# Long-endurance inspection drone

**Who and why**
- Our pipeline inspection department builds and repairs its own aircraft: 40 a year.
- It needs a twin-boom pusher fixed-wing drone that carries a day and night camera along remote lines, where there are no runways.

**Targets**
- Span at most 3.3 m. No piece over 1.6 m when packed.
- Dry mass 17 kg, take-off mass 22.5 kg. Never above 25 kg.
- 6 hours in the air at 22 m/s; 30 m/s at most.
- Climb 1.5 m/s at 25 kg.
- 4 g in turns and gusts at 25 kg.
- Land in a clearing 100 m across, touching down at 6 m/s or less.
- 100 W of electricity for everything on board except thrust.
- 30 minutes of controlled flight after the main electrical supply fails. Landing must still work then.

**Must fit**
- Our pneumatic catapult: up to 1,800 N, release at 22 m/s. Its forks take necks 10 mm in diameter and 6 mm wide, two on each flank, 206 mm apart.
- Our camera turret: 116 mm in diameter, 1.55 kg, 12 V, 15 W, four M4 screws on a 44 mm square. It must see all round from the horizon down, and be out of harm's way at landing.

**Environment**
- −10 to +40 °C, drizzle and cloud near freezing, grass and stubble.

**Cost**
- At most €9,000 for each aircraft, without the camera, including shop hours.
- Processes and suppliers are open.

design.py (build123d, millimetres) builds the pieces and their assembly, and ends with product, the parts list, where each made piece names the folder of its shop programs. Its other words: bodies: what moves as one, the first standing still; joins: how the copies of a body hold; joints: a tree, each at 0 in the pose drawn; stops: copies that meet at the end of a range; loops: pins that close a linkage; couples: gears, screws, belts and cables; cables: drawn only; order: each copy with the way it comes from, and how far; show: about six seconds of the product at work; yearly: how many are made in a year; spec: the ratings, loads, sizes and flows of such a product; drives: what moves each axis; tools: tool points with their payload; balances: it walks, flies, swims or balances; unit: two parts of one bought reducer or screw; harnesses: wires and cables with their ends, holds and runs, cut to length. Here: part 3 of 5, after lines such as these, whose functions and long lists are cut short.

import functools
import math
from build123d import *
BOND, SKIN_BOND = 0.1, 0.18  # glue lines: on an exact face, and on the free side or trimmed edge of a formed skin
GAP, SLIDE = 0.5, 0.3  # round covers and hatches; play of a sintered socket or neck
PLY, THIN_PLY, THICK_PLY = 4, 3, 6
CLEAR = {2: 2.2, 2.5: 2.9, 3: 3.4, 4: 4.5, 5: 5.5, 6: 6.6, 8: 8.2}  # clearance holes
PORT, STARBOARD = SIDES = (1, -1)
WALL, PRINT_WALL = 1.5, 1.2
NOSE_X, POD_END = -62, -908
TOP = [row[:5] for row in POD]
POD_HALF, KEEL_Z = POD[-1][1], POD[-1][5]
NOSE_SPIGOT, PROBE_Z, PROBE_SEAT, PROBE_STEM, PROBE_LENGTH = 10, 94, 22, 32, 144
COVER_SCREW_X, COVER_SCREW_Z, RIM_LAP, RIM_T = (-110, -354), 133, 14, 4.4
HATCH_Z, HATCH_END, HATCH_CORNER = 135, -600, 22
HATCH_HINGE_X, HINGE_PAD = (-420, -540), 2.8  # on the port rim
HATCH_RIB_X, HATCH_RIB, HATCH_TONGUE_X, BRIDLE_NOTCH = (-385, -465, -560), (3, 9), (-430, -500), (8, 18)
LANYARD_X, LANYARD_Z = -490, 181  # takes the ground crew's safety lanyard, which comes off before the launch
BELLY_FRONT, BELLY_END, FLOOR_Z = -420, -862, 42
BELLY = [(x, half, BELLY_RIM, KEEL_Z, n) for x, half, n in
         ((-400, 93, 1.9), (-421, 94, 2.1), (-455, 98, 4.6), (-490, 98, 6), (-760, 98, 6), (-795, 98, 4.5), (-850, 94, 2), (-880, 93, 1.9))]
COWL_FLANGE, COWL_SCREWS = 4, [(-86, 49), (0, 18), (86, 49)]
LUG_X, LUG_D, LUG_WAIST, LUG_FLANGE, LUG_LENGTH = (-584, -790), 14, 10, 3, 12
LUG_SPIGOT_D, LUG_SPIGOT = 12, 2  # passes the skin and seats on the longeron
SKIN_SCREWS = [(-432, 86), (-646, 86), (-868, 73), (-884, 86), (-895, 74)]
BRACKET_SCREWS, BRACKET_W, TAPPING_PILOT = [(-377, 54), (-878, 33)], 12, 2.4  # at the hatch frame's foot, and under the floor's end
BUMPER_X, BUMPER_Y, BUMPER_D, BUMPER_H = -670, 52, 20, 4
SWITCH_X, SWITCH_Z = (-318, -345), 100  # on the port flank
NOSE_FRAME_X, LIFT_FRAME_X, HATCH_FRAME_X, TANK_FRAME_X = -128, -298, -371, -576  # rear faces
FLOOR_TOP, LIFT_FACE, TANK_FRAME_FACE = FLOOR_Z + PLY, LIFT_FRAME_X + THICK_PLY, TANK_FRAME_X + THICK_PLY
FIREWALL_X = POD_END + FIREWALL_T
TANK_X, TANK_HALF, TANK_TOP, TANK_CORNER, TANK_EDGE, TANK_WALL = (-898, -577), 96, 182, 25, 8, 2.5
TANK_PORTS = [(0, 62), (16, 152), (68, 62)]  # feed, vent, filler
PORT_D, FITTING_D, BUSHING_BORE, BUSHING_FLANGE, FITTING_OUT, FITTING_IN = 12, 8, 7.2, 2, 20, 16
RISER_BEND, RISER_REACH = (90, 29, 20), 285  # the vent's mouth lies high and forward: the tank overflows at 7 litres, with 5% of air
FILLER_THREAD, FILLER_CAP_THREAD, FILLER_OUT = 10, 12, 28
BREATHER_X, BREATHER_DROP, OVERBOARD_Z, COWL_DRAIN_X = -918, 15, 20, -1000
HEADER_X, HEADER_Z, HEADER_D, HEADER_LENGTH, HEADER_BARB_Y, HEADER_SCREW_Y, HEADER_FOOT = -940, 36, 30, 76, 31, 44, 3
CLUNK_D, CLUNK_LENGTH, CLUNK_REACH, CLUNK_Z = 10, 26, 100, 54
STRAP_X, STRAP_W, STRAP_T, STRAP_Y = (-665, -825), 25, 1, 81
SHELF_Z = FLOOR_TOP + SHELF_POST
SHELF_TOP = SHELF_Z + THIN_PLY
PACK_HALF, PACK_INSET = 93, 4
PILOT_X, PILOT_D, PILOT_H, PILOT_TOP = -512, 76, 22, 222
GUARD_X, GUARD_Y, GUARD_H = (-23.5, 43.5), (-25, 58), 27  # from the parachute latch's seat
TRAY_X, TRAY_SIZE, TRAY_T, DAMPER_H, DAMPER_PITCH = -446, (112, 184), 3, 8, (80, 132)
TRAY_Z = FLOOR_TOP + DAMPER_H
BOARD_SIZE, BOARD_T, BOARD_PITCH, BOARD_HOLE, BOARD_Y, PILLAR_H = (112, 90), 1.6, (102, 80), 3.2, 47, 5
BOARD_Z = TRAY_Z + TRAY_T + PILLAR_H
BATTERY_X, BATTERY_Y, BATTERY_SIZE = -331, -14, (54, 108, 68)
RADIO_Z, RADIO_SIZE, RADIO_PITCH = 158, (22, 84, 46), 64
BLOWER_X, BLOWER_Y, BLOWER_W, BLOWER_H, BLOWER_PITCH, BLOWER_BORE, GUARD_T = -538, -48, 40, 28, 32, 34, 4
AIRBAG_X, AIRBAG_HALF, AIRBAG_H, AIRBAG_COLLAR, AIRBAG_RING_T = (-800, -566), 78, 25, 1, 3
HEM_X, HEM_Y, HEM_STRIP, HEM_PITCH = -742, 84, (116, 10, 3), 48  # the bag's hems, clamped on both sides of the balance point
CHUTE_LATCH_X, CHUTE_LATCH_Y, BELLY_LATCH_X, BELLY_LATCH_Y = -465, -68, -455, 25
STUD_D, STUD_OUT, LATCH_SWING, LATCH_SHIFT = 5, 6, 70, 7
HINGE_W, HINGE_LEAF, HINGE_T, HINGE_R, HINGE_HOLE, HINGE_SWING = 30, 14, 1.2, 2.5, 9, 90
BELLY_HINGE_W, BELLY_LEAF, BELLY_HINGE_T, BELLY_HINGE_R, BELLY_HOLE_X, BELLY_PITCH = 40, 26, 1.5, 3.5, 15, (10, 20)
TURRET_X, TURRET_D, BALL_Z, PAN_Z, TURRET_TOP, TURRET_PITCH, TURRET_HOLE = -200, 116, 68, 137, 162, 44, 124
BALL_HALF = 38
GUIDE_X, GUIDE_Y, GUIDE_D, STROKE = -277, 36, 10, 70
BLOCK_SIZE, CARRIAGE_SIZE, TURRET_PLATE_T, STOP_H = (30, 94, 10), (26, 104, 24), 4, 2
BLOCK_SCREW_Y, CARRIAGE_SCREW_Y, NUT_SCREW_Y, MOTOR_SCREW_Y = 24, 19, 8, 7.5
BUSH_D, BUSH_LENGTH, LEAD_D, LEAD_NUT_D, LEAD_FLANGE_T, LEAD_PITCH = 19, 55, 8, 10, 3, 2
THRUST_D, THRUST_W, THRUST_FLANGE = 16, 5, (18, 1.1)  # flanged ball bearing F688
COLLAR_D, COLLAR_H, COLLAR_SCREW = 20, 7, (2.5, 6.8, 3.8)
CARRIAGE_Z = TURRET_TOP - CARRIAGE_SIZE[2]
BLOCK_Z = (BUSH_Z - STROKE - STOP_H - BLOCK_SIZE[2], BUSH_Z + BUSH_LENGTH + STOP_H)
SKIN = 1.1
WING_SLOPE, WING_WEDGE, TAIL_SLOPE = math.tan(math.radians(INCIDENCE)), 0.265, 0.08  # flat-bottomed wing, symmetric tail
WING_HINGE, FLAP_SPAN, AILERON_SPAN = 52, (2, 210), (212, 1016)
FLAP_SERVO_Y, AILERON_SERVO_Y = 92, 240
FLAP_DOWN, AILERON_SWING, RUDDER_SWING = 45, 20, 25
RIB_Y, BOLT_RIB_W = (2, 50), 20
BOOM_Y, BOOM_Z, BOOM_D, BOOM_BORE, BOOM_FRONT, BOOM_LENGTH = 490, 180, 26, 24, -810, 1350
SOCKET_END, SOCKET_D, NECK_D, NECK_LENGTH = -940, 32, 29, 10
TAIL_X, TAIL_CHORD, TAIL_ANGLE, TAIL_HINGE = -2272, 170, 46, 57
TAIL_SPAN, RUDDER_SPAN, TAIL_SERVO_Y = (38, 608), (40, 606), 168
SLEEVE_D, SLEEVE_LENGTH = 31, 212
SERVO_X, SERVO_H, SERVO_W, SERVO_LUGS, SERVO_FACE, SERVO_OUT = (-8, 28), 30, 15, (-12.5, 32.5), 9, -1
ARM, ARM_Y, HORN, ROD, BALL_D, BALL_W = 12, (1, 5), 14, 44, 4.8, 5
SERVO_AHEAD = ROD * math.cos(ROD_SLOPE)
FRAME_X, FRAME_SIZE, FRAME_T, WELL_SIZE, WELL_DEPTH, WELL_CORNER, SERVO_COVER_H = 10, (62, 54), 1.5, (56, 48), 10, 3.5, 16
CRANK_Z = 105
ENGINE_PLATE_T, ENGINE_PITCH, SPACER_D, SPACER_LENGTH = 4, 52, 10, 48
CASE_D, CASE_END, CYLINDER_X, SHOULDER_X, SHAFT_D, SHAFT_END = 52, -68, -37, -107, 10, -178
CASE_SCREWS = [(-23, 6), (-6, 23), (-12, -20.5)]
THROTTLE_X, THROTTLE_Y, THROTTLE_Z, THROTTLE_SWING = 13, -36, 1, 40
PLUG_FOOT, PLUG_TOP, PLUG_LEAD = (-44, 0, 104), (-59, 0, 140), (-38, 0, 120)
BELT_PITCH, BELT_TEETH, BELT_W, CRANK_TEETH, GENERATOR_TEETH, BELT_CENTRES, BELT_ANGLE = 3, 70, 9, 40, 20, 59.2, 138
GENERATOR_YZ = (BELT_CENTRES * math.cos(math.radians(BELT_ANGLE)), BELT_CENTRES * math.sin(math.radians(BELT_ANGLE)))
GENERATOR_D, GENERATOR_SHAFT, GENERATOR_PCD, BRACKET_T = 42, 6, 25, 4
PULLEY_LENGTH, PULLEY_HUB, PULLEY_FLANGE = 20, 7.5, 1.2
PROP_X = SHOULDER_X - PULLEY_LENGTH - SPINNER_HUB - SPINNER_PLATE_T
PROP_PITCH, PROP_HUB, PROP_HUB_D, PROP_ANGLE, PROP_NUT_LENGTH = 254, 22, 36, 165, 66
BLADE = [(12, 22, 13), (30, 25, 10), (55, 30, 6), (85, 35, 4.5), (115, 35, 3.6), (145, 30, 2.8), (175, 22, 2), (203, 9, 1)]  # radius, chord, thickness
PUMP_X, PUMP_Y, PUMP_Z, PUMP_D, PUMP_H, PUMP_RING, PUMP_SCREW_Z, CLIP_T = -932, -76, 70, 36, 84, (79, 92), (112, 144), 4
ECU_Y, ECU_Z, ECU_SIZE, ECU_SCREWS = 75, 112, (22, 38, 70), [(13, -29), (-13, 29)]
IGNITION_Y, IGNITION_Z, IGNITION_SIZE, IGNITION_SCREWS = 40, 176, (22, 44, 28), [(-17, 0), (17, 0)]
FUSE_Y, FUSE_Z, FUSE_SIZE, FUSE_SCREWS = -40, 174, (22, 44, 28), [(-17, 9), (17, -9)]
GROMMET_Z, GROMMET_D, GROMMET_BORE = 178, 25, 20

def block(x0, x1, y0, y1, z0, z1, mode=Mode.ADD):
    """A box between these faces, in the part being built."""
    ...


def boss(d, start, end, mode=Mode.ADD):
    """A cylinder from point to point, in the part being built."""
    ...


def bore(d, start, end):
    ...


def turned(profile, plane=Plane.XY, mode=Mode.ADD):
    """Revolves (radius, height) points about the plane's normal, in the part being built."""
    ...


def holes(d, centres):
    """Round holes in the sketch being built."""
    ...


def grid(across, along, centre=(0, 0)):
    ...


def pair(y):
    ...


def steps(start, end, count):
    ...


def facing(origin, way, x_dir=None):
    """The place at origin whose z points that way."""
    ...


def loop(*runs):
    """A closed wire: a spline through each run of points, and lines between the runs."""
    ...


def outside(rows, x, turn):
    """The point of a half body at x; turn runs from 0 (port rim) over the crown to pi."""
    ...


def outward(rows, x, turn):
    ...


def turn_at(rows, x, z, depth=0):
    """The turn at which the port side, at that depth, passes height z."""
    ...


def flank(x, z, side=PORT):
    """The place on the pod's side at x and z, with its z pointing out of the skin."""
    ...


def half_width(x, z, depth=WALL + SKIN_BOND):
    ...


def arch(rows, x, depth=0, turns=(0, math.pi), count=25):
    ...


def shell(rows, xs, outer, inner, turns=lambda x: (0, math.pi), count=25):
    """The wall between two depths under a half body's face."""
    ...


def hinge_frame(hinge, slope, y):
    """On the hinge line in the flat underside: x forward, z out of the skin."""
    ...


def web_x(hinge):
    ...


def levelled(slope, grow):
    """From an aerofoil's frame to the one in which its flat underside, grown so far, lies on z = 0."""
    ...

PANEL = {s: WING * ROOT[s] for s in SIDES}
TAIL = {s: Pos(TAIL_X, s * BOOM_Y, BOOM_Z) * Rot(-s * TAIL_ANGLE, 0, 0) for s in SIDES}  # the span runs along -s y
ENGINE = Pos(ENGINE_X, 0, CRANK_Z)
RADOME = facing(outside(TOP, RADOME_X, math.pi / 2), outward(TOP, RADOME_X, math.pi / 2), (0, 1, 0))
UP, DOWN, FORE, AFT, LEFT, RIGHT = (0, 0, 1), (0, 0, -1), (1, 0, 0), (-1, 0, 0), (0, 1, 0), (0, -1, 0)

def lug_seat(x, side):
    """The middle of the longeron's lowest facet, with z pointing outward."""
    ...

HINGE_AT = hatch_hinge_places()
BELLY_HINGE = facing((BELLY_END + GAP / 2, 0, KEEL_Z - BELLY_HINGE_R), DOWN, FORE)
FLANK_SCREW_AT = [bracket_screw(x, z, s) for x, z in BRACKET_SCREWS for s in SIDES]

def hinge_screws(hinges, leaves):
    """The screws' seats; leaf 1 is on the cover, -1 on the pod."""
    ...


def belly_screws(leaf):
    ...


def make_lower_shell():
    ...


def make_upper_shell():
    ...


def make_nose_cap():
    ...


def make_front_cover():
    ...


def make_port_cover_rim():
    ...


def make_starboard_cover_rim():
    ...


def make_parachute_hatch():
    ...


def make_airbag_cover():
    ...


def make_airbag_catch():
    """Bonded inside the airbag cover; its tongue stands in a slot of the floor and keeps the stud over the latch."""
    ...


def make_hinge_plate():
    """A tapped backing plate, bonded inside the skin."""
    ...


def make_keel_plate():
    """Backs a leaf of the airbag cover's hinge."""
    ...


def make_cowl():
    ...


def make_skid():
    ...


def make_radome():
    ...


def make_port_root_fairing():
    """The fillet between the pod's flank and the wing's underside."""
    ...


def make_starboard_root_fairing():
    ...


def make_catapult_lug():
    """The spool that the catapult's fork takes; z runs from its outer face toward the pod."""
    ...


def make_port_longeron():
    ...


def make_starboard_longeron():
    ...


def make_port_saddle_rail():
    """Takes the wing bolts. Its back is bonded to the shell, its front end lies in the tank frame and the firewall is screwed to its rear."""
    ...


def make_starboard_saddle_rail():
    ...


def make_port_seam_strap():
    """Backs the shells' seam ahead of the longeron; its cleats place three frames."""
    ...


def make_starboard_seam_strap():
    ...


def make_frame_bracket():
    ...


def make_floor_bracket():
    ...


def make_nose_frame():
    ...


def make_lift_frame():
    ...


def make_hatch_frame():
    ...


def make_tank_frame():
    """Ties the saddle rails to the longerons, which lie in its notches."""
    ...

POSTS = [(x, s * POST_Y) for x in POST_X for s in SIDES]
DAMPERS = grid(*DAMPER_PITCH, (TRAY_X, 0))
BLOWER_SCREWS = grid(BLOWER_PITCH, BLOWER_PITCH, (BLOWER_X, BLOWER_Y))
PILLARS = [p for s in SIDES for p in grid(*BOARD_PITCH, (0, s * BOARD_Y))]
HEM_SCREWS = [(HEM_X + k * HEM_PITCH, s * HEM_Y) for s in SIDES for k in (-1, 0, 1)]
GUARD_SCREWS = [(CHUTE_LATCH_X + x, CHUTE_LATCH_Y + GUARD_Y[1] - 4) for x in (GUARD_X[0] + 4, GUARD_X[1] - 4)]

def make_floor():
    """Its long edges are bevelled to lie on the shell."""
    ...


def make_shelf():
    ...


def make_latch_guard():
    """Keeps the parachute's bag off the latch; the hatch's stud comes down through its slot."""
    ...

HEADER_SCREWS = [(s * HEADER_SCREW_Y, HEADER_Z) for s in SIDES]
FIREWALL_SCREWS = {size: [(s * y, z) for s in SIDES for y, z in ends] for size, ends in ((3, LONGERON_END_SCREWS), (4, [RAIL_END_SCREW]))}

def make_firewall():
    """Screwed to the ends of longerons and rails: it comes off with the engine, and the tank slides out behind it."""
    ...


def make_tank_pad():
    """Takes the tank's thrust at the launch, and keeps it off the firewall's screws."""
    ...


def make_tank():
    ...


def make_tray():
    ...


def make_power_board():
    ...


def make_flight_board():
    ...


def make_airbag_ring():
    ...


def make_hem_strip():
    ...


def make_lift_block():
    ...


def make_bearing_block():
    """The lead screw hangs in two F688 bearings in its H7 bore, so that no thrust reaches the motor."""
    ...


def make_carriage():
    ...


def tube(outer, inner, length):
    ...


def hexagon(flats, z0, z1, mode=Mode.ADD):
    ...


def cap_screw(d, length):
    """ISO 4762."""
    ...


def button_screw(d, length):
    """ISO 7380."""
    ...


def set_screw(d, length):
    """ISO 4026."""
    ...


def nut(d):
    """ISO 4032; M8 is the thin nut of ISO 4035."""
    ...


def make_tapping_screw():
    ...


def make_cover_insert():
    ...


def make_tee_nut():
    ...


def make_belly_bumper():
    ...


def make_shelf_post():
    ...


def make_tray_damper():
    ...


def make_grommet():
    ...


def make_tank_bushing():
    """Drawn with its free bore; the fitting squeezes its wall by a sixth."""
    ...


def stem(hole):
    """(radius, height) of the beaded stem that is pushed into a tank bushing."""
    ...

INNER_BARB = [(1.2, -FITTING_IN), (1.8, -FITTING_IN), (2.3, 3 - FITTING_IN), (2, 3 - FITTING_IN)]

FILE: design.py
def make_tank_fitting():
    r = FITTING_D / 2
    with BuildPart() as part:
        turned([*INNER_BARB, *stem(2), (6.5, BUSHING_FLANGE), (6.5, 4), (r, 4), (r, 12), (2, 12), (2, FITTING_OUT - 3), (2.3, FITTING_OUT - 3),
                (1.8, FITTING_OUT), (1.2, FITTING_OUT)])
    return part.part


def tank_hose(bend, reach):
    """Hose 6 x 4 from a fitting's inner barb through an S-bend to the point bend, and straight on, in the part being built; x runs into the tank."""
    with BuildLine() as way:
        Line((FITTING_IN - 7, 0, 0), (FITTING_IN, 0, 0))
        Spline((FITTING_IN, 0, 0), bend, tangents=[FORE, FORE])
        Line(bend, (reach, *bend[1:]))
    section = Plane.YZ.offset(FITTING_IN - 7) * Face(Wire.make_circle(3), [Wire.make_circle(2)])
    add(Solid.sweep(section, way.wire()))


def make_fuel_pickup():
    """The clunk lies on the bottom in the tank's rear third, where the fuel is at the launch and in the climb."""
    drop, start = CLUNK_Z - TANK_PORTS[0][1], CLUNK_REACH - CLUNK_LENGTH
    with BuildPart() as part:
        tank_hose((start - 4, 0, drop), start + 1)
        boss(CLUNK_D, (start, 0, drop), (CLUNK_REACH, 0, drop))
        bore(3, (start, 0, drop), (CLUNK_REACH, 0, drop))
    return part.part


def make_vent_riser():
    with BuildPart() as part:
        tank_hose(RISER_BEND, RISER_REACH)
    return part.part


def make_vent_valve():
    """An elbow; z points aft from the tank's wall and x down."""
    elbow = TANK_X[0] - BREATHER_X
    with BuildPart() as part:
        turned([*INNER_BARB, *stem(2), (7, BUSHING_FLANGE), (7, elbow + 4), (0, elbow + 4), (0, elbow + 2), (1.2, elbow + 2)])
        boss(4.4, (5, 0, elbow), (BREATHER_DROP, 0, elbow))
        bore(2.2, (0, 0, elbow), (BREATHER_DROP, 0, elbow))
    return part.part


FILLER_SEAT = TANK_X[0] - POD_END


def make_filler_coupling():
    """Screwed into the firewall; its valve opens only while the fuelling hose is plugged on."""
    neck, nose = FILLER_THREAD / 2, FILLER_CAP_THREAD / 2
    with BuildPart() as part:
        turned([(0, 4), (2.5, 4), *stem(2.5), (FITTING_D / 2, 5), (neck, 5), (neck, FILLER_SEAT), (nose, FILLER_SEAT), (nose, FILLER_OUT),
                (3.5, FILLER_OUT), (3.5, FILLER_OUT - 8), (0, FILLER_OUT - 8)])
        hexagon(14, FILLER_SEAT, FILLER_SEAT + 6)
    return part.part


def make_header_tank():
    """The origin lies on its axis; two feet reach to the firewall."""
    half, wall = HEADER_LENGTH / 2, POD_END - HEADER_X
    with BuildPart() as part:
        boss(HEADER_D, (0, -half, 0), (0, half, 0))
        fillet(part.edges().filter_by(GeomType.CIRCLE), 2)
        for s in SIDES:
            block(0, wall, s * (half - HEADER_FOOT), s * half, -5, 5)
            block(wall - HEADER_FOOT, wall, s * half, s * (HEADER_SCREW_Y + 5), -5, 5)
            bore(CLEAR[3], (wall - HEADER_FOOT, s * HEADER_SCREW_Y, 0), (wall, s * HEADER_SCREW_Y, 0))
            boss(4, (0, s * HEADER_BARB_Y, 0), (-HEADER_D / 2 - 8, s * HEADER_BARB_Y, 0))
    return part.part


def make_tie_mount():
    with BuildPart() as part:
        block(-6.5, 6.5, -6.5, 6.5, 0, 1)
        block(-3, 3, -5, 5, 1, 4.2)
        block(-3, 3, -2.5, 2.5, 1, 3, Mode.SUBTRACT)
    return part.part


def make_filler_cap():
    r = FILLER_CAP_THREAD / 2
    with BuildPart() as part:
        turned([(r, FILLER_OUT - 8), (r + 2, FILLER_OUT - 8), (r + 2, FILLER_OUT + 1), (r + 1, FILLER_OUT + 2), (0, FILLER_OUT + 2), (0, FILLER_OUT), (r, FILLER_OUT)])
    return part.part


def strap(corners, radii):
    """A closed band round a rounded outline."""
    with BuildPart() as part:
        with BuildSketch(Plane.YZ) as inside:
            Polygon(*corners, align=None)
            for corner, radius in zip(corners, radii):
                fillet(inside.vertices().sort_by_distance(corner)[0], radius)
            bare = inside.face()
            offset(amount=STRAP_T)
            add(bare, mode=Mode.SUBTRACT)
        extrude(amount=STRAP_W / 2, both=True)
    return part.part


def make_tank_strap():
    port = [(STRAP_Y + 0.2, FLOOR_Z), (TANK_HALF, FLOOR_TOP + 15), (TANK_HALF, TANK_TOP)]
    radii = [0.3, 20, TANK_CORNER]
    return strap(port + [(-y, z) for y, z in port[::-1]], radii + radii[::-1])


def make_battery_strap():
    half, top = BATTERY_SIZE[1] / 2, BATTERY_SIZE[2]
    return strap([(half, -PLY), (half, top), (-half, top), (-half, -PLY)], [0.1, 6, 6, 0.1])


def rounded_box(size, radius, axis=Axis.X):
    with BuildPart() as part:
        Box(*size)
        fillet(part.edges().filter_by(axis), radius)
    return part.part


def make_battery():
    return rounded_box(BATTERY_SIZE, 6)


def make_radio():
    thick, width, height = RADIO_SIZE
    with BuildPart() as part:
        add(rounded_box(RADIO_SIZE, 3))
        for y in range(-30, 31, 6):  # cooling grooves
            block(thick / 2 - 3, thick / 2, y - 1.5, y + 1.5, -height / 2, height / 2, Mode.SUBTRACT)
        for s in SIDES:
            bore(3, (-thick / 2, s * RADIO_PITCH / 2, 0), (7 - thick / 2, s * RADIO_PITCH / 2, 0))
            turned([(0, 0), (4.5, 0), (4.5, 9), (3.5, 11), (3, 30), (0, 31)], Plane((0, s * 22, height / 2)))  # stub aerials
    return part.part


def make_air_data_sensor():
    with BuildPart() as part:
        block(0, 12, -19, 19, -10, 10)
        for s in SIDES:
            bore(3, (0, s * 14, 0), (7, s * 14, 0))
            boss(2.4, (12, s * 5, 2), (18, s * 5, 2))
    return part.part


def make_probe():
    with BuildPart() as part:
        turned([(0, -PROBE_STEM), (4, -PROBE_STEM), (4, 0), (5.5, 0), (5.5, 8), (4.5, 10), (4.5, PROBE_LENGTH - 18), (0, PROBE_LENGTH - 18)])
    return part.part


def make_probe_tip():
    with BuildPart() as part:
        turned([(0, 0), (4.5, 0), (4, 10), (1.5, 18), (0.8, 18), (0.8, 6), (0, 6)])
    return part.part


def make_switch():
    with BuildPart() as part:
        block(-6.5, 6.5, -6, 6, -13, -WALL - 3 * BOND)
        block(-5, 5, -0.4, 0.4, -18, -13)
        turned([(0, -3), (3, -3), (3, 5), (1.3, 5), (1.6, 13.5), (0, 14.7)])
    return part.part


def make_switch_nut():
    with BuildPart() as part:
        hexagon(8, 0, 1.6)
        bore(6, (0, 0, 0), (0, 0, 1.6))
    return part.part


def make_blower():
    with BuildPart() as part:
        with BuildSketch():
            RectangleRounded(BLOWER_W, BLOWER_W, 3)
            holes(BLOWER_BORE + 2, [(0, 0)])
            Circle(10)
            with PolarLocations(14, 5):
                Rectangle(10, 1.5)
            holes(CLEAR[3], grid(BLOWER_PITCH, BLOWER_PITCH))
        extrude(amount=BLOWER_H)
    return part.part


def make_blower_guard():
    with BuildPart() as part:
        with BuildSketch():
            RectangleRounded(BLOWER_W, BLOWER_W, 3)
            for d in (BLOWER_BORE + 2, 22):
                holes(d, [(0, 0)])
                Circle(d / 2 - 5.5)
            with PolarLocations(11, 4):
                Rectangle(16, 1.5)
            holes(CLEAR[3], grid(BLOWER_PITCH, BLOWER_PITCH))
        extrude(amount=GUARD_T)
    return part.part


def make_airbag():
    """Folded, with its two hems and the collar that is clamped under the blower."""
    with BuildPart() as part:
        block(*AIRBAG_X, -AIRBAG_HALF, AIRBAG_HALF, -AIRBAG_H, 0)
        fillet(part.edges().group_by(Axis.Z)[0], 14)
        block(STRAP_X[0] - STRAP_W / 2 - 1, STRAP_X[0] + STRAP_W / 2 + 1, -AIRBAG_HALF, AIRBAG_HALF, -STRAP_T, 0, Mode.SUBTRACT)
        with BuildSketch():
            with Locations((BLOWER_X - 4, BLOWER_Y)):
                Rectangle(BLOWER_W + 16, BLOWER_W + 8)
            holes(BLOWER_BORE, [(BLOWER_X, BLOWER_Y)])
            with Locations((HEM_X, 0)):
                Rectangle(HEM_STRIP[0], 2 * HEM_Y + HEM_STRIP[1])
            holes(CLEAR[3], BLOWER_SCREWS + HEM_SCREWS)
        extrude(amount=-AIRBAG_COLLAR)
    return part.part


def make_parachute():
    """Packed in its bag, which fills the bay round the latch guard, the hatch's ribs and the pilot chute."""
    guard_x = (CHUTE_LATCH_X + GUARD_X[0] - GAP, CHUTE_LATCH_X + GUARD_X[1] + GAP)
    with BuildPart() as part:
        add(Solid.make_loft([loop(arch(TOP, x, PACK_INSET)) for x in steps(HATCH_FRAME_X - 2, TANK_FRAME_FACE + 1, 5)]))
        block(TANK_FRAME_X, HATCH_FRAME_X, -PACK_HALF, PACK_HALF, SHELF_TOP, 320, Mode.INTERSECT)
        block(*guard_x, -POD_HALF, CHUTE_LATCH_Y + GUARD_Y[1] + GAP, SHELF_TOP, SHELF_TOP + GUARD_H + GAP, Mode.SUBTRACT)
        block(CHUTE_LATCH_X - 8, CHUTE_LATCH_X + LATCH_SHIFT + 8, -POD_HALF, CHUTE_LATCH_Y - 4, SHELF_TOP, 320, Mode.SUBTRACT)
        for x in HATCH_RIB_X:
            foot = turn_at(TOP, x, HATCH_Z)
            add(shell(TOP, (x + LATCH_SHIFT + 2, x - 2), 0, HATCH_RIB[1] + 1, lambda _: (foot, math.pi - foot)), mode=Mode.SUBTRACT)
        bore(PILOT_D + 2 * GAP, (PILOT_X, 0, PILOT_TOP - PILOT_H), (PILOT_X, 0, 320))
        for x, y in POSTS:
            bore(8, (x, y, SHELF_TOP), (x, y, SHELF_TOP + 2))
    return part.part


def make_pilot_chute():
    """Packed: its spring, squeezed between pack and hatch, throws the hatch open and itself clear of propeller and tail."""
    with BuildPart() as part:
        boss(PILOT_D, (0, 0, 0), (0, 0, PILOT_H))
        fillet(part.edges().filter_by(GeomType.CIRCLE), 4)
    return part.part


def hinge_leaf(way):
    with BuildSketch(Plane.XY.offset(-HINGE_R)) as leaf:
        with Locations((way * (HINGE_LEAF + HINGE_R + 0.2) / 2, 0)):
            RectangleRounded(HINGE_LEAF - HINGE_R - 0.2, HINGE_W, 1)
        holes(2.7, [(way * HINGE_HOLE, s * HINGE_HOLE) for s in SIDES])
    return leaf.sketch


def make_hinge_base():
    with BuildPart() as part:
        extrude(hinge_leaf(-1), amount=HINGE_T)
        boss(2, (0, -HINGE_W / 2, 0), (0, HINGE_W / 2, 0))
        for s in SIDES:
            boss(2 * HINGE_R - 0.2, (0, s * 6, 0), (0, s * (HINGE_W / 2 - 1), 0))
            block(-4, HINGE_R - HINGE_T, s * 6, s * (HINGE_W / 2 - 1), -1.8, 4.5)  # the stop
    return part.part


def make_hinge_flap():
    with BuildPart() as part:
        extrude(hinge_leaf(1), amount=HINGE_T)
        boss(2 * HINGE_R - 0.2, (0, -5.9, 0), (0, 5.9, 0))
        block(0, 4, -5.9, 5.9, -HINGE_R, HINGE_T - HINGE_R)
        bore(2.1, (0, -6, 0), (0, 6, 0))
    return part.part


def belly_leaf(way, knuckles):
    """A leaf with its knuckles between those y, in the part being built."""
    with BuildSketch(Plane.XY.offset(-BELLY_HINGE_R)) as leaf:
        with Locations((way * (BELLY_LEAF + BELLY_HINGE_R + 0.2) / 2, 0)):
            RectangleRounded(BELLY_LEAF - BELLY_HINGE_R - 0.2, BELLY_HINGE_W, 1)
        holes(CLEAR[3], grid(*BELLY_PITCH, (way * BELLY_HOLE_X, 0)))
    extrude(leaf.sketch, amount=BELLY_HINGE_T)
    for y0, y1 in knuckles:
        boss(2 * BELLY_HINGE_R - 0.2, (0, y0, 0), (0, y1, 0))
        block(0, way * 5, y0, y1, -BELLY_HINGE_R, BELLY_HINGE_T - BELLY_HINGE_R)


def make_belly_hinge_base():
    with BuildPart() as part:
        belly_leaf(-1, [(s * 10, s * (BELLY_HINGE_W / 2 - 1)) for s in SIDES])
        boss(3, (0, -BELLY_HINGE_W / 2, 0), (0, BELLY_HINGE_W / 2, 0))
    return part.part


def make_belly_hinge_flap():
    with BuildPart() as part:
        belly_leaf(1, [(-9.9, 9.9)])
        bore(3.1, (0, -10, 0), (0, 10, 0))
    return part.part


# ---------------------------------------------------------------- servos and links
def make_servo_case():
    with BuildPart() as part:
        block(*SERVO_X, -SERVO_H, 0, -SERVO_W / 2, SERVO_W / 2)
        fillet(part.edges().filter_by(Axis.Y), 1.5)
        with BuildSketch():
            with Locations((sum(SERVO_LUGS) / 2, -SERVO_FACE)):
                SlotCenterToCenter(SERVO_LUGS[1] - SERVO_LUGS[0], 7)
        extrude(amount=1, both=True)
        for x in SERVO_LUGS:
            bore(2.4, (x, -SERVO_FACE, -1), (x, -SERVO_FACE, 1))
        bore(5.1, (0, 0, 0), (0, -6, 0))
    return part.part


def make_servo_arm():
    with BuildPart() as part:
        with BuildSketch(Plane.XZ.offset(-ARM_Y[0])):
            Circle(4)
            with Locations((0, ARM / 2)):
                SlotCenterToCenter(ARM, 5.5, rotation=90)
            holes(2, [(0, ARM)])
        extrude(amount=ARM_Y[0] - ARM_Y[1])
        boss(5, (0, -6, 0), (0, ARM_Y[0], 0))
    return part.part

def make_pushrod():
    with BuildPart() as part:
        boss(2.5, (0, 0, 0), (-ROD, 0, 0))
        for x, way in ((0, -1), (-ROD, 1)):
            boss(6.6, (x, -1.3, 0), (x, 1.3, 0))
            boss(4, (x + way * 3, 0, 0), (x + way * 12, 0, 0))
            with Locations(Pos(x, 0, 0) * Rot(90, 0, 0)):
                Sphere(BALL_D / 2 + 0.04, mode=Mode.SUBTRACT)
    return part.part


def make_link_ball():
    with BuildPart() as part:
        Sphere(BALL_D / 2)
        Cylinder(1.7, BALL_W)
        Cylinder(1.05, BALL_W, mode=Mode.SUBTRACT)
    return part.part


# ---------------------------------------------------------------- turret and lift drive
def make_turret_base():
    top = TURRET_TOP - BALL_Z
    with BuildPart() as part:
        boss(TURRET_D, (0, 0, PAN_Z - BALL_Z), (0, 0, top))
        chamfer(part.edges().sort_by(Axis.Z)[-1], 4)
        bore(50.1, (0, 0, PAN_Z - BALL_Z), (0, 0, PAN_Z - BALL_Z + 12))
        for x, y in grid(TURRET_PITCH, TURRET_PITCH):
            bore(4, (x, y, top), (x, y, top - 9))
    return part.part


def make_turret_yoke():
    r, top = TURRET_D / 2, PAN_Z - BALL_Z - GAP
    with BuildPart() as part:
        with BuildSketch(Plane.XZ):
            with BuildLine():
                Polyline((r, 0), (r, top), (25, top), (25, top + 12 + GAP), (0, top + 12 + GAP), (0, -r))
                RadiusArc((0, -r), (r, 0), -r)
            make_face()
        revolve(axis=Axis.Z)
        bore(TURRET_D + 2, (0, -BALL_HALF - GAP, 0), (0, BALL_HALF + GAP, 0))
        bore(20.1, (0, -BALL_HALF - 8, 0), (0, BALL_HALF + 8, 0))
    return part.part


TURRET_WINDOWS = [(-14, 34), (19, 24)]  # y and diameter: daylight and thermal camera


def make_turret_ball():
    with BuildPart() as part:
        Sphere(TURRET_D / 2, rotation=(90, 0, 180))
        Box(TURRET_D + 2, 2 * BALL_HALF, TURRET_D + 2, mode=Mode.INTERSECT)
        boss(20, (0, -BALL_HALF - 8, 0), (0, BALL_HALF + 8, 0))
        for y, d in TURRET_WINDOWS:
            bore(d, (44, y, 0), (TURRET_D, y, 0))
    return part.part


def make_lift_motor():
    with BuildPart() as part:
        turned([(0, -34), (8, -34), (8, -16), (10, -16), (10, 0), (2.05, 0), (2.05, -8), (0, -8)])
        for _, y in pair(MOTOR_SCREW_Y):
            bore(2.5, (0, y, 0), (0, y, -7))
    return part.part


def make_lead_screw():
    length = BLOCK_Z[1] - BLOCK_Z[0] + BLOCK_SIZE[2] + COLLAR_H + 2
    with BuildPart() as part:
        turned([(0, -8), (2, -8), (2, 1), (LEAD_D / 2 - 0.05, 1), (LEAD_D / 2 - 0.05, length - 1), (3, length), (0, length)])
    return part.part


def make_lead_nut():
    with BuildPart() as part:
        turned([(LEAD_D / 2, -11), (LEAD_NUT_D / 2, -11), (LEAD_NUT_D / 2, 0), (11, 0), (11, LEAD_FLANGE_T), (LEAD_D / 2, LEAD_FLANGE_T)])
        for _, y in pair(NUT_SCREW_Y):
            bore(CLEAR[3], (0, y, 0), (0, y, LEAD_FLANGE_T))
    return part.part


def make_thrust_bearing():
    """The flange's underside lies on z = 0."""
    (flange, t), r = THRUST_FLANGE, THRUST_D / 2
    with BuildPart() as part:
        turned([(LEAD_D / 2, t - THRUST_W), (r, t - THRUST_W), (r, 0), (flange / 2, 0), (flange / 2, t), (LEAD_D / 2, t)])
    return part.part


def make_thrust_collar():
    """Its nose bears on the inner ring only."""
    r, outer, (seat, *axis) = LEAD_D / 2 - 0.05, COLLAR_D / 2, COLLAR_SCREW
    with BuildPart() as part:
        turned([(r, 0), (5, 0), (5, 0.5), (outer, 0.5), (outer, COLLAR_H), (r, COLLAR_H)])
        block(-0.5, 0.5, 0, outer, 0, COLLAR_H, Mode.SUBTRACT)
        for d, start, finish in ((2.5, -outer, 0), (CLEAR[2.5], 0, seat), (4.8, seat, outer)):
            bore(d, (start, *axis), (finish, *axis))
    return part.part


# ---------------------------------------------------------------- engine, generator and propeller
INTAKE_Z, INJECTOR_TIP, ENGINE_SOCKET = 7, (7, -19, 48), (-14, 36, 0)
INJECTOR_FOOT = (-6, -6, 18)  # the injector leans away from the cylinder


def make_engine():
    """Crankcase with its mounting lugs, rear intake, throttle body and injector."""
    with BuildPart() as part:
        turned([(0, 24), (11, 24), (14, 0), (CASE_D / 2, 0), (CASE_D / 2, CASE_END + 10), (CASE_D / 2 + 1, CASE_END + 10), (CASE_D / 2 + 1, CASE_END),
                (17, CASE_END), (17, CASE_END - 8), (14, SHOULDER_X + 12), (16, SHOULDER_X + 10), (16, SHOULDER_X + 1), (7.55, SHOULDER_X + 1),
                (7.55, CASE_END), (0, CASE_END)], Plane.YZ)
        with BuildSketch(Plane.YZ):
            for turn in (45, -45):
                SlotCenterToCenter(ENGINE_PITCH * math.sqrt(2), 12, rotation=turn)
            holes(5, grid(ENGINE_PITCH, ENGINE_PITCH))
        extrude(amount=-8)
        block(CYLINDER_X - 23, CYLINDER_X + 23, -23, 23, 0, 34)
        boss(20, (THROTTLE_X, 0, INTAKE_Z), (THROTTLE_X, THROTTLE_Y - 14, INTAKE_Z))
        block(THROTTLE_X - 11, THROTTLE_X + 11, THROTTLE_Y - 8, THROTTLE_Y + 8, THROTTLE_Z - SERVO_FACE, INTAKE_Z + 12)
        bore(5.1, (THROTTLE_X, THROTTLE_Y, THROTTLE_Z - SERVO_FACE), (THROTTLE_X, THROTTLE_Y, INTAKE_Z + 10))
        boss(12, INJECTOR_FOOT, (Vector(INJECTOR_FOOT) + 3 * Vector(INJECTOR_TIP)) / 4)
        boss(4, INJECTOR_FOOT, INJECTOR_TIP)
        block(ENGINE_SOCKET[0] - 7, ENGINE_SOCKET[0] + 7, 20, ENGINE_SOCKET[1], -6, 6)
        for x in SERVO_LUGS:  # the throttle servo's pads
            lug = (THROTTLE_X - SERVO_AHEAD - x, THROTTLE_Y - SERVO_OUT + 1, THROTTLE_Z)
            boss(7, (lug[0], -20, THROTTLE_Z), lug)
            bore(2, lug, (lug[0], lug[1] + 7, THROTTLE_Z))
        for y, z in CASE_SCREWS:
            bore(4, (CASE_END, y, z), (CASE_END + 8, y, z))
    return part.part


def make_cylinder():
    with BuildPart() as part:
        boss(40, (CYLINDER_X, 0, 34), (CYLINDER_X, 0, 96))
        for z in range(46, 95, 6):  # fins
            with BuildSketch(Plane.XY.offset(z)):
                with Locations((CYLINDER_X, 0)):
                    RectangleRounded(50 if z < 60 else 58, 54, 12)
            extrude(amount=2)
        for y in (-22, -16, -10, 10, 16, 22):
            block(CYLINDER_X - 22, CYLINDER_X + 22, y - 1, y + 1, 95, 106)
        block(CYLINDER_X - 14, CYLINDER_X + 14, 0, 29, 48, 68)  # exhaust flange
        boss(14, (CYLINDER_X - 2, 0, 92), PLUG_FOOT)
    return part.part


def make_plug_cap():
    with BuildPart() as part:
        boss(17, PLUG_FOOT, PLUG_TOP)
        fillet(part.edges().sort_by(Axis.Z)[-1], 3)
        boss(9, (PLUG_TOP[0] + 3, 0, PLUG_TOP[2] - 7), PLUG_LEAD)
    return part.part


def make_air_filter():
    with BuildPart() as part:
        turned([(0, 0), (11, 0), (11, 3), (13, 3), (13, 17), (10, 20), (0, 20)], Plane((THROTTLE_X, THROTTLE_Y - 14, INTAKE_Z), z_dir=(0, -1, 0)))
    return part.part


def make_silencer():
    with BuildPart() as part:
        block(-126, -28, 42, 92, 73, 121)
        fillet(part.edges(), 7)
        block(CYLINDER_X - 14, CYLINDER_X + 14, 29, 33, 48, 68)
        boss(16, (CYLINDER_X, 32, 58), (CYLINDER_X, 56, 58))
        boss(20, (CYLINDER_X - 2, 58, 46), (CYLINDER_X - 8, 58, 82))
        boss(12, (-105, 88, 92), (-112, 112, 86))  # tail pipe
        bore(10, (-107, 95, 90.25), (-112, 112, 86))
    return part.part


def make_crankshaft():
    with BuildPart() as part:
        turned([(0, CASE_END), (7.5, CASE_END), (7.5, SHOULDER_X), (SHAFT_D / 2, SHOULDER_X), (SHAFT_D / 2, SHAFT_END + 1), (SHAFT_D / 2 - 1, SHAFT_END), (0, SHAFT_END)], Plane.YZ)
    return part.part


def make_throttle_lever():
    with BuildPart() as part:
        with BuildSketch(Plane.XZ.offset(-SERVO_FACE - ARM_Y[0])):
            with Locations((0, HORN / 2)):
                SlotCenterToCenter(HORN, 7, rotation=90)
            holes(2, [(0, HORN)])
        extrude(amount=ARM_Y[0] - ARM_Y[1])
        boss(5, (0, THROTTLE_Z - INTAKE_Z - 10, 0), (0, SERVO_FACE + ARM_Y[0], 0))
    return part.part


def make_generator_stator():
    with BuildPart() as part:
        turned([(GENERATOR_SHAFT / 2 + 0.05, 0), (17, 0), (GENERATOR_D / 2, 4), (GENERATOR_D / 2, 7), (17.5, 7), (17.5, 28), (GENERATOR_SHAFT / 2 + 0.05, 28)])
        with PolarLocations(GENERATOR_PCD / 2, 4):
            Cylinder(1.5, 14, mode=Mode.SUBTRACT)
    return part.part


def make_generator_rotor():
    r, shaft = GENERATOR_D / 2, GENERATOR_SHAFT / 2
    end = CASE_END - BRACKET_T - SHOULDER_X + PULLEY_LENGTH
    with BuildPart() as part:
        turned([(0, 1), (shaft, 1), (shaft, 28), (5, 28), (5, 29), (18, 29), (18, 8), (r, 8), (r, 29), (r - 4, 33), (shaft, 33), (shaft, end), (0, end)])
        with Locations((0, 0, 31)), PolarLocations(11, 6):
            Cylinder(3, 4, mode=Mode.SUBTRACT)
    return part.part


def pitch_radius(teeth):
    return teeth * BELT_PITCH / (2 * math.pi)


def pulley(teeth, shaft, hub):
    """HTD 3M, with two flanges and an M4 set screw."""
    r = pitch_radius(teeth) - 0.38
    with BuildPart() as part:
        with BuildSketch(Plane.XY.offset(PULLEY_HUB)):
            Circle(r)
            with PolarLocations(r - 0.3, teeth):
                Circle(0.95, mode=Mode.SUBTRACT)
        extrude(amount=PULLEY_LENGTH - PULLEY_HUB)
        boss(hub, (0, 0, 0), (0, 0, PULLEY_HUB))
        for z in (PULLEY_HUB, PULLEY_LENGTH - PULLEY_FLANGE):
            boss(2 * r + 4.5, (0, 0, z), (0, 0, z + PULLEY_FLANGE))
        bore(shaft, (0, 0, 0), (0, 0, PULLEY_LENGTH))
        bore(4, (0, 0, PULLEY_HUB / 2), (hub, 0, PULLEY_HUB / 2))
    return part.part


def make_crank_pulley():
    return pulley(CRANK_TEETH, SHAFT_D, 26)


def make_generator_pulley():
    return pulley(GENERATOR_TEETH, GENERATOR_SHAFT, 18)


def make_belt():
    """The belt's back and land; its teeth lie in the pulleys' grooves."""
    big, small = pitch_radius(CRANK_TEETH), pitch_radius(GENERATOR_TEETH)
    lean = math.asin((big - small) / BELT_CENTRES)
    with BuildPart() as part:
        for grow, mode in ((0.8, Mode.ADD), (-0.38, Mode.SUBTRACT)):
            a, b = [(x + (r + grow) * math.sin(lean), (r + grow) * math.cos(lean)) for x, r in ((0, big), (BELT_CENTRES, small))]
            with BuildSketch():
                with BuildLine():
                    Line(a, b)
                    ThreePointArc(b, (BELT_CENTRES + small + grow, 0), (b[0], -b[1]))
                    Line((b[0], -b[1]), (a[0], -a[1]))
                    ThreePointArc((a[0], -a[1]), (-big - grow, 0), a)
                make_face()
            extrude(amount=BELT_W / 2, both=True, mode=mode)
    return part.part


def make_propeller():
    def section(radius, chord, thickness):
        twist = min(math.atan(PROP_PITCH / (2 * math.pi * radius)), math.radians(36))
        return Plane((radius, 0, PROP_HUB / 2), x_dir=(0, math.cos(twist), -math.sin(twist)), z_dir=FORE) * Wire([Edge.make_ellipse(chord / 2, thickness / 2)])

    blade = Solid.make_loft([section(*row) for row in BLADE])
    with BuildPart() as part:
        boss(PROP_HUB_D, (0, 0, 0), (0, 0, PROP_HUB))
        add([blade, blade.rotate(Axis.Z, 180)])
        bore(SHAFT_D + BOND, (0, 0, 0), (0, 0, PROP_HUB))
    return part.part


def make_propeller_nut():
    with BuildPart() as part:
        turned([(0, 0), (15, 0), (15, 3), (7.5, 3), (7.5, 26), (5, 30), (5, PROP_NUT_LENGTH - 0.5), (4.5, PROP_NUT_LENGTH), (0, PROP_NUT_LENGTH)])
        hexagon(17, 3, 15)
        bore(SHAFT_D, (0, 0, 0), (0, 0, 23))
        bore(4, (0, 0, PROP_NUT_LENGTH), (0, 0, PROP_NUT_LENGTH - 12))
    return part.part


def make_fuel_pump():
    r = PUMP_D / 2
    with BuildPart() as part:
        turned([(0, 0), (r - 3, 0), (r, 3), (r, 46), (r - 1, 47), (r, 48), (r, 62), (r - 1, 63), (r, 64), (r, PUMP_H - 3), (r - 3, PUMP_H),
                (2, PUMP_H), (2, PUMP_H + 6), (0, PUMP_H + 6)])
        boss(4, (0, 0, 6), (-r - 8, 0, 6))
    return part.part


def module(size, screws):
    """A potted box with two through holes."""
    with BuildPart() as part:
        add(rounded_box(size, 3))
        for y, z in screws:
            bore(CLEAR[3], (-size[0] / 2, y, z), (size[0] / 2, y, z))
    return part.part


def make_engine_controller():
    return module(ECU_SIZE, ECU_SCREWS)


def make_ignition_module():
    return module(IGNITION_SIZE, IGNITION_SCREWS)


def make_generator_fuse():
    return module(FUSE_SIZE, FUSE_SCREWS)


# ================================================================ places
SIDE_NAME = {PORT: "port", STARBOARD: "starboard"}
UPRIGHT = Rot(90, 0, 0)  # stands a flat aerofoil section up across the span

# name, frame, way of the span, hinge, slope of the underside, servo's station, span, range (trailing edge down is positive)
SURFACES = ([(f"{SIDE_NAME[s]} aileron", PANEL[s], s, WING_HINGE, WING_SLOPE, AILERON_SERVO_Y, AILERON_SPAN, [-AILERON_SWING, AILERON_SWING]) for s in SIDES]
            + [(f"{SIDE_NAME[s]} flap", PANEL[s], s, WING_HINGE, WING_SLOPE, FLAP_SERVO_Y, FLAP_SPAN, [0, FLAP_DOWN]) for s in SIDES]
            + [(f"{SIDE_NAME[s]} ruddervator", TAIL[s], -s, TAIL_HINGE, TAIL_SLOPE, TAIL_SERVO_Y, RUDDER_SPAN, [-RUDDER_SWING, RUDDER_SWING]) for s in SIDES])
SURFACE_AT = [frame * Pos(0, way * sum(span) / 2, 0) * levelled(slope, SKIN).inverse() for _, frame, way, _, slope, _, span, _ in SURFACES]
STRIP_AT = [frame * hinge_frame(hinge, slope, way * sum(span) / 2) for _, frame, way, hinge, slope, _, span, _ in SURFACES]

# Linkages 1 to 6 work the surfaces, 7 the throttle; servos 8 and 9 are the latches
LINK_AT = [frame * hinge_frame(hinge, slope, way * y) for _, frame, way, hinge, slope, y, _, _ in SURFACES]
LINK_AT.append(ENGINE * facing((THROTTLE_X, THROTTLE_Y, THROTTLE_Z), (0, -1, 0), AFT))
SEAT_AT = [at * Pos(SERVO_AHEAD, 0, 0) for at in LINK_AT]
SEAT_AT += [Pos(CHUTE_LATCH_X, CHUTE_LATCH_Y, SHELF_TOP + WELL_DEPTH), facing((BELLY_LATCH_X, BELLY_LATCH_Y, FLOOR_Z - WELL_DEPTH), DOWN, AFT)]
HAND = [-row[2] for row in SURFACES] + [1, -1, -1]  # the side of its seat on which each servo has its arm
OUTPUT_AT = [at * Pos(0, hand * SERVO_FACE, SERVO_OUT) for at, hand in zip(SEAT_AT, HAND)]
ROD_Y = SERVO_FACE + ARM_Y[1] + BALL_W / 2
ARM_BALL_AT = [at * facing((0, hand * ROD_Y, SERVO_OUT + ARM), (0, hand, 0)) for at, hand in zip(SEAT_AT, HAND)]
HORN_BALL_AT = [at * facing((0, hand * ROD_Y, HORN), (0, hand, 0)) for at, hand in zip(LINK_AT, HAND)]
HORN_AT = [at * Pos(0, hand * (SERVO_FACE + sum(ARM_Y) / 2), 0) for at, hand in zip(LINK_AT[:6], HAND)]

COVER_SCREW_AT = [flank(x, COVER_SCREW_Z, s) for s in SIDES for x in COVER_SCREW_X]
LANYARD_AT = flank(LANYARD_X, LANYARD_Z, STARBOARD)
LUG_AT = [lug_seat(x, s) * Pos(0, 0, LUG_LENGTH + LUG_SPIGOT) for s in SIDES for x in LUG_X]
HINGE_SCREW_AT = hinge_screws(HINGE_AT, [-1]) + hinge_screws(HINGE_AT, [1])
PLATE_LIFT, KEEL_LIFT = 0.2, {-1: 0.4, 1: 0.6}  # the skin curves away under each hinge
HINGE_PLATE_AT = [at * facing((-HINGE_HOLE, 0, -HINGE_R - WALL - PLATE_LIFT), DOWN, FORE) for at in HINGE_AT]
HINGE_NUT_AT = [at * facing((HINGE_HOLE, s * HINGE_HOLE, -HINGE_R - HINGE_PAD), DOWN, FORE) for at in HINGE_AT for s in SIDES]
KEEL_PLATE_AT = [BELLY_HINGE * facing((leaf * BELLY_HOLE_X, 0, -BELLY_HINGE_R - WALL - lift), DOWN, FORE) for leaf, lift in KEEL_LIFT.items()]
BUMPER_TURN = math.acos(BUMPER_Y / math.hypot(BUMPER_Y, BELLY[3][1]))
BUMPER_AT = [facing(outside(BELLY, BUMPER_X, turn), outward(BELLY, BUMPER_X, turn)) for turn in (BUMPER_TURN, math.pi - BUMPER_TURN)]
PORT_AT = [facing((TANK_X[0], y, z), AFT, DOWN) for y, z in TANK_PORTS]
LIFT = Pos(GUIDE_X, 0, 0)
PLATE_TOP = TURRET_TOP + TURRET_PLATE_T
THRUST_AT = [LIFT * facing((0, 0, BLOCK_Z[1]), DOWN), LIFT * Pos(0, 0, BLOCK_Z[1] + BLOCK_SIZE[2])]
TURRET = Pos(TURRET_X, 0, BALL_Z)
GENERATOR = ENGINE * facing((CASE_END - BRACKET_T, *GENERATOR_YZ), AFT, (0, -1, 0))
PULLEY_AT = [ENGINE * facing((SHOULDER_X, 0, 0), AFT, (0, 1, 0)), ENGINE * facing((SHOULDER_X, *GENERATOR_YZ), AFT, (0, -1, 0))]
PROPELLER = ENGINE * Rot(PROP_ANGLE, 0, 0) * facing((PROP_X, 0, 0), AFT, (0, 1, 0))
PUMP_SCREW = facing((PUMP_X - PUMP_D / 2 - 7.5, PUMP_Y - 4.5, sum(PUMP_RING) / 2), (0, -1, 0))


def across(x):
    """The place of a frame that stands across the pod with its rear face at x."""
    return Plane.YZ.offset(x).location


def web_place(hinge, start, way):
    return facing((web_x(hinge) + THIN_PLY * (way < 0), way * start, 0), (way, 0, 0), (0, way, 0))


def rib_places(number):
    return [PANEL[s] * Pos(0, s * RIB_Y[number - 1] + PLY / 2, 0) * UPRIGHT for s in SIDES]


CLAMP_AT = ([facing((SOCKET_END, s * BOOM_Y, BOOM_Z), AFT, (0, -1, 0)) for s in SIDES]
            + [facing((TAIL_X + SLEEVE_LENGTH, s * BOOM_Y, BOOM_Z), FORE, (0, 1, 0)) for s in SIDES])


def placed(piece, places):
    return [place * piece for place in places]


if __name__ == "__main__":
    assembly = Compound(children=[
        Location() * make_lower_shell(),  # Lower shell-1
        Location() * make_upper_shell(),  # Upper shell-1
        Location() * make_nose_cap(),  # Nose cap-1
        Location() * make_front_cover(),  # Front cover-1
        Location() * make_port_cover_rim(),  # Port cover rim-1
        Location() * make_starboard_cover_rim(),  # Starboard cover rim-1
        *placed(make_cover_insert(), [at * Pos(0, 0, -WALL - 1) for at in COVER_SCREW_AT]),  # Cover insert
        *placed(button_screw(4, 8), COVER_SCREW_AT),  # Cover screw
        RADOME * make_radome(),  # Radome-1
        RADOME * tube(36, 0, 9),  # Satellite receiver-1
        Location() * make_parachute_hatch(),  # Parachute hatch-1
        LANYARD_AT * button_screw(5, 8),  # Lanyard screw-1
        LANYARD_AT * Pos(0, 0, -WALL - BOND) * Rot(180, 0, 0) * nut(5),  # Lanyard nut-1
        Location() * make_airbag_cover(),  # Airbag cover-1
        Pos(BELLY_LATCH_X, 0, KEEL_Z + WALL) * make_airbag_catch(),  # Airbag catch-1
        *placed(make_hinge_base(), HINGE_AT),  # Hinge base
        *placed(make_hinge_flap(), HINGE_AT),  # Hinge flap
        *placed(button_screw(2.5, 6), HINGE_SCREW_AT),  # Hinge screw
        *placed(make_hinge_plate(), HINGE_PLATE_AT),  # Hinge plate
        *placed(nut(2.5), HINGE_NUT_AT),  # Hinge nut
        BELLY_HINGE * make_belly_hinge_base(),  # Belly hinge base-1
        BELLY_HINGE * make_belly_hinge_flap(),  # Belly hinge flap-1
        *placed(button_screw(3, 8), belly_screws(-1) + belly_screws(1)),  # Belly screw
        *placed(make_keel_plate(), KEEL_PLATE_AT),  # Keel plate
        *placed(make_belly_bumper(), BUMPER_AT),  # Belly bumper
        Location() * make_cowl(),  # Cowl-1
        *placed(button_screw(3, 8), [facing((POD_END - COWL_FLANGE, y, z), AFT) for y, z in COWL_SCREWS]),  # Cowl screw
        Location() * make_skid(),  # Skid-1
        Location() * make_port_root_fairing(),  # Port root fairing-1
        Location() * make_starboard_root_fairing(),  # Starboard root fairing-1
        *placed(make_catapult_lug(), [at * Rot(180, 0, 0) for at in LUG_AT]),  # Catapult lug
        *placed(button_screw(5, 20), LUG_AT),  # Lug screw
        *placed(button_screw(3, 8), [facing((x, s * half_width(x, z, -BOND), z), (0, s, 0)) for s in SIDES for x, z in SKIN_SCREWS]),  # Skin screw
        facing((0, 0, PROBE_Z), FORE) * make_probe(),  # Probe-1
        facing((PROBE_LENGTH - 18, 0, PROBE_Z), FORE) * make_probe_tip(),  # Probe tip-1
        facing((-PROBE_SEAT, 0, PROBE_Z), AFT) * nut(8),  # Probe nut-1
        *placed(make_switch(), [flank(x, SWITCH_Z) for x in SWITCH_X]),  # Switch
        *placed(make_switch_nut(), [flank(x, SWITCH_Z) for x in SWITCH_X]),  # Switch nut

        Location() * make_port_longeron(),  # Port longeron-1
        Location() * make_starboard_longeron(),  # Starboard longeron-1
        across(NOSE_FRAME_X) * make_nose_frame(),  # Nose frame-1
        across(LIFT_FRAME_X) * make_lift_frame(),  # Lift frame-1
        across(HATCH_FRAME_X) * make_hatch_frame(),  # Hatch frame-1
        across(TANK_FRAME_X) * make_tank_frame(),  # Tank frame-1
        across(POD_END) * make_firewall(),  # Firewall-1
        facing((POD_END, 0, GROMMET_Z), FORE) * make_grommet(),  # Grommet-1
        Pos(0, 0, FLOOR_Z) * make_floor(),  # Floor-1
        Location() * make_port_saddle_rail(),  # Port saddle rail-1
        Location() * make_starboard_saddle_rail(),  # Starboard saddle rail-1
        *placed(cap_screw(3, 12), [facing((POD_END, y, z), AFT) for y, z in FIREWALL_SCREWS[3]]),  # Firewall screw
        *placed(button_screw(4, 16), [facing((POD_END, y, z), AFT) for y, z in FIREWALL_SCREWS[4]]),  # Rail screw
        Location() * make_port_seam_strap(),  # Port seam strap-1
        Location() * make_starboard_seam_strap(),  # Starboard seam strap-1
        *placed(make_frame_bracket(), [Pos(BRACKET_SCREWS[0][0], 0, 0) * Rot(0, 0, turn) for turn in (0, 180)]),  # Frame bracket
        *placed(make_floor_bracket(), [Pos(BRACKET_SCREWS[1][0], 0, 0) * Rot(0, 0, turn) for turn in (0, 180)]),  # Floor bracket
        *placed(make_tapping_screw(), FLANK_SCREW_AT),  # Flank screw
        *placed(make_tee_nut(), [Pos(x, y, FLOOR_TOP) for x, y in HEM_SCREWS]),  # Tee nut
        *placed(make_hem_strip(), [Pos(HEM_X, s * HEM_Y, FLOOR_Z - AIRBAG_COLLAR - HEM_STRIP[2]) for s in SIDES]),  # Hem strip
        *placed(button_screw(3, 8), [facing((x, y, FLOOR_Z - AIRBAG_COLLAR - HEM_STRIP[2]), DOWN) for x, y in HEM_SCREWS]),  # Hem screw
        Location() * make_tank(),  # Tank-1
        Pos(0, 0, CRANK_Z) * across(FIREWALL_X) * make_tank_pad(),  # Tank pad-1
        *placed(make_tank_bushing(), PORT_AT),  # Tank bushing
        PORT_AT[0] * make_tank_fitting(),  # Tank fitting-1
        Pos(PORT_AT[0].position) * make_fuel_pickup(),  # Fuel pickup-1
        Pos(PORT_AT[1].position) * make_vent_riser(),  # Vent riser-1
        PORT_AT[1] * make_vent_valve(),  # Vent valve-1
        PORT_AT[2] * make_filler_coupling(),  # Filler coupling-1
        PORT_AT[2] * make_filler_cap(),  # Filler cap-1
        Pos(HEADER_X, 0, HEADER_Z) * make_header_tank(),  # Header tank-1
        *placed(button_screw(3, 8), [facing((POD_END - HEADER_FOOT, y, z), AFT) for y, z in HEADER_SCREWS]),  # Header screw
        *placed(make_tank_strap(), [Pos(x, 0, 0) for x in STRAP_X]),  # Tank strap
        *placed(make_shelf_post(), [Pos(x, y, FLOOR_TOP) for x, y in POSTS]),  # Shelf post
        *placed(make_tray_damper(), [Pos(x, y, FLOOR_TOP) for x, y in DAMPERS]),  # Tray damper
        *placed(button_screw(3, 8), [facing((x, y, FLOOR_Z), DOWN) for x, y in POSTS + DAMPERS]),  # Floor screw
        Pos(0, 0, SHELF_Z) * make_shelf(),  # Shelf-1
        *placed(button_screw(3, 8), [Pos(x, y, SHELF_TOP) for x, y in POSTS]),  # Shelf screw
        Location() * make_parachute(),  # Parachute-1
        Pos(PILOT_X, 0, PILOT_TOP - PILOT_H) * make_pilot_chute(),  # Pilot chute-1
        Pos(CHUTE_LATCH_X, CHUTE_LATCH_Y, SHELF_TOP) * make_latch_guard(),  # Latch guard-1
        *placed(make_tapping_screw(), [facing((x, y, SHELF_Z), DOWN) for x, y in GUARD_SCREWS]),  # Guard screw
        Pos(0, 0, FLOOR_Z) * make_airbag(),  # Airbag-1
        Pos(BLOWER_X, BLOWER_Y, FLOOR_Z - AIRBAG_COLLAR - AIRBAG_RING_T) * make_airbag_ring(),  # Airbag ring-1
        Pos(BLOWER_X, BLOWER_Y, FLOOR_TOP) * make_blower(),  # Blower-1
        Pos(BLOWER_X, BLOWER_Y, FLOOR_TOP + BLOWER_H) * make_blower_guard(),  # Blower guard-1
        *placed(cap_screw(3, 40), [Pos(x, y, FLOOR_TOP + BLOWER_H + GUARD_T) for x, y in BLOWER_SCREWS]),  # Blower screw
        Pos(TRAY_X, 0, TRAY_Z) * make_tray(),  # Tray-1
        *placed(tube(6, 3.2, PILLAR_H), [Pos(TRAY_X + x, y, TRAY_Z + TRAY_T) for x, y in PILLARS]),  # Board spacer
        Pos(TRAY_X, -BOARD_Y, BOARD_Z) * make_power_board(),  # Power board-1
        Pos(TRAY_X, BOARD_Y, BOARD_Z) * make_flight_board(),  # Flight board-1
        *placed(button_screw(3, 10), [Pos(TRAY_X + x, y, BOARD_Z + BOARD_T) for x, y in PILLARS]),  # Board screw
        Pos(BATTERY_X, BATTERY_Y, FLOOR_TOP + BATTERY_SIZE[2] / 2) * make_battery(),  # Battery-1
        Pos(BATTERY_X, BATTERY_Y, FLOOR_TOP) * make_battery_strap(),  # Battery strap-1
        Pos(HATCH_FRAME_X + PLY + RADIO_SIZE[0] / 2, 0, RADIO_Z) * make_radio(),  # Radio-1
        *placed(button_screw(3, 10), [facing((HATCH_FRAME_X, s * RADIO_PITCH / 2, RADIO_Z), AFT) for s in SIDES]),  # Radio screw
        Pos(NOSE_FRAME_X + PLY, 0, PROBE_Z) * make_air_data_sensor(),  # Air data sensor-1
        *placed(button_screw(3, 10), [facing((NOSE_FRAME_X, s * 14, PROBE_Z), AFT) for s in SIDES]),  # Sensor screw

        LIFT * Pos(0, 0, BLOCK_Z[0]) * make_lift_block(),  # Lift block-1
        LIFT * Pos(0, 0, BLOCK_Z[1]) * make_bearing_block(),  # Bearing block-1
        *placed(make_thrust_bearing(), THRUST_AT),  # Thrust bearing
        *placed(make_thrust_collar(), [at * Pos(0, 0, THRUST_FLANGE[1]) for at in THRUST_AT]),  # Thrust collar
        *placed(cap_screw(2.5, 8), [at * Pos(0, 0, THRUST_FLANGE[1]) * facing(COLLAR_SCREW, FORE) for at in THRUST_AT]),  # Collar screw
        *placed(button_screw(4, 12), [facing((LIFT_FRAME_X, s * BLOCK_SCREW_Y, z + BLOCK_SIZE[2] / 2), AFT) for z in BLOCK_Z for s in SIDES]),  # Block screw
        *placed(tube(GUIDE_D - 0.02, 0, BLOCK_Z[1] - BLOCK_Z[0] + BLOCK_SIZE[2]), [LIFT * Pos(0, s * GUIDE_Y, BLOCK_Z[0]) for s in SIDES]),  # Guide rod

        *placed(set_screw(4, 6), [LIFT * facing((0, s * BLOCK_SIZE[1] / 2, z + BLOCK_SIZE[2] / 2), (0, s, 0)) for s in SIDES for z in BLOCK_Z]),  # Rod set screw
        *placed(tube(18, GUIDE_D + 0.2, STOP_H), [LIFT * Pos(0, s * GUIDE_Y, z) for z in (BLOCK_Z[0] + BLOCK_SIZE[2], BLOCK_Z[1] - STOP_H) for s in SIDES]),  # Lift stop
        LIFT * Pos(0, 0, BLOCK_Z[0]) * make_lift_motor(),  # Lift motor-1
        LIFT * Pos(0, 0, BLOCK_Z[0]) * make_lead_screw(),  # Lead screw-1
        *placed(cap_screw(2.5, 16), [LIFT * Pos(0, s * MOTOR_SCREW_Y, BLOCK_Z[0] + BLOCK_SIZE[2]) for s in SIDES]),  # Motor screw
        LIFT * Pos(0, 0, CARRIAGE_Z) * make_carriage(),  # Carriage-1
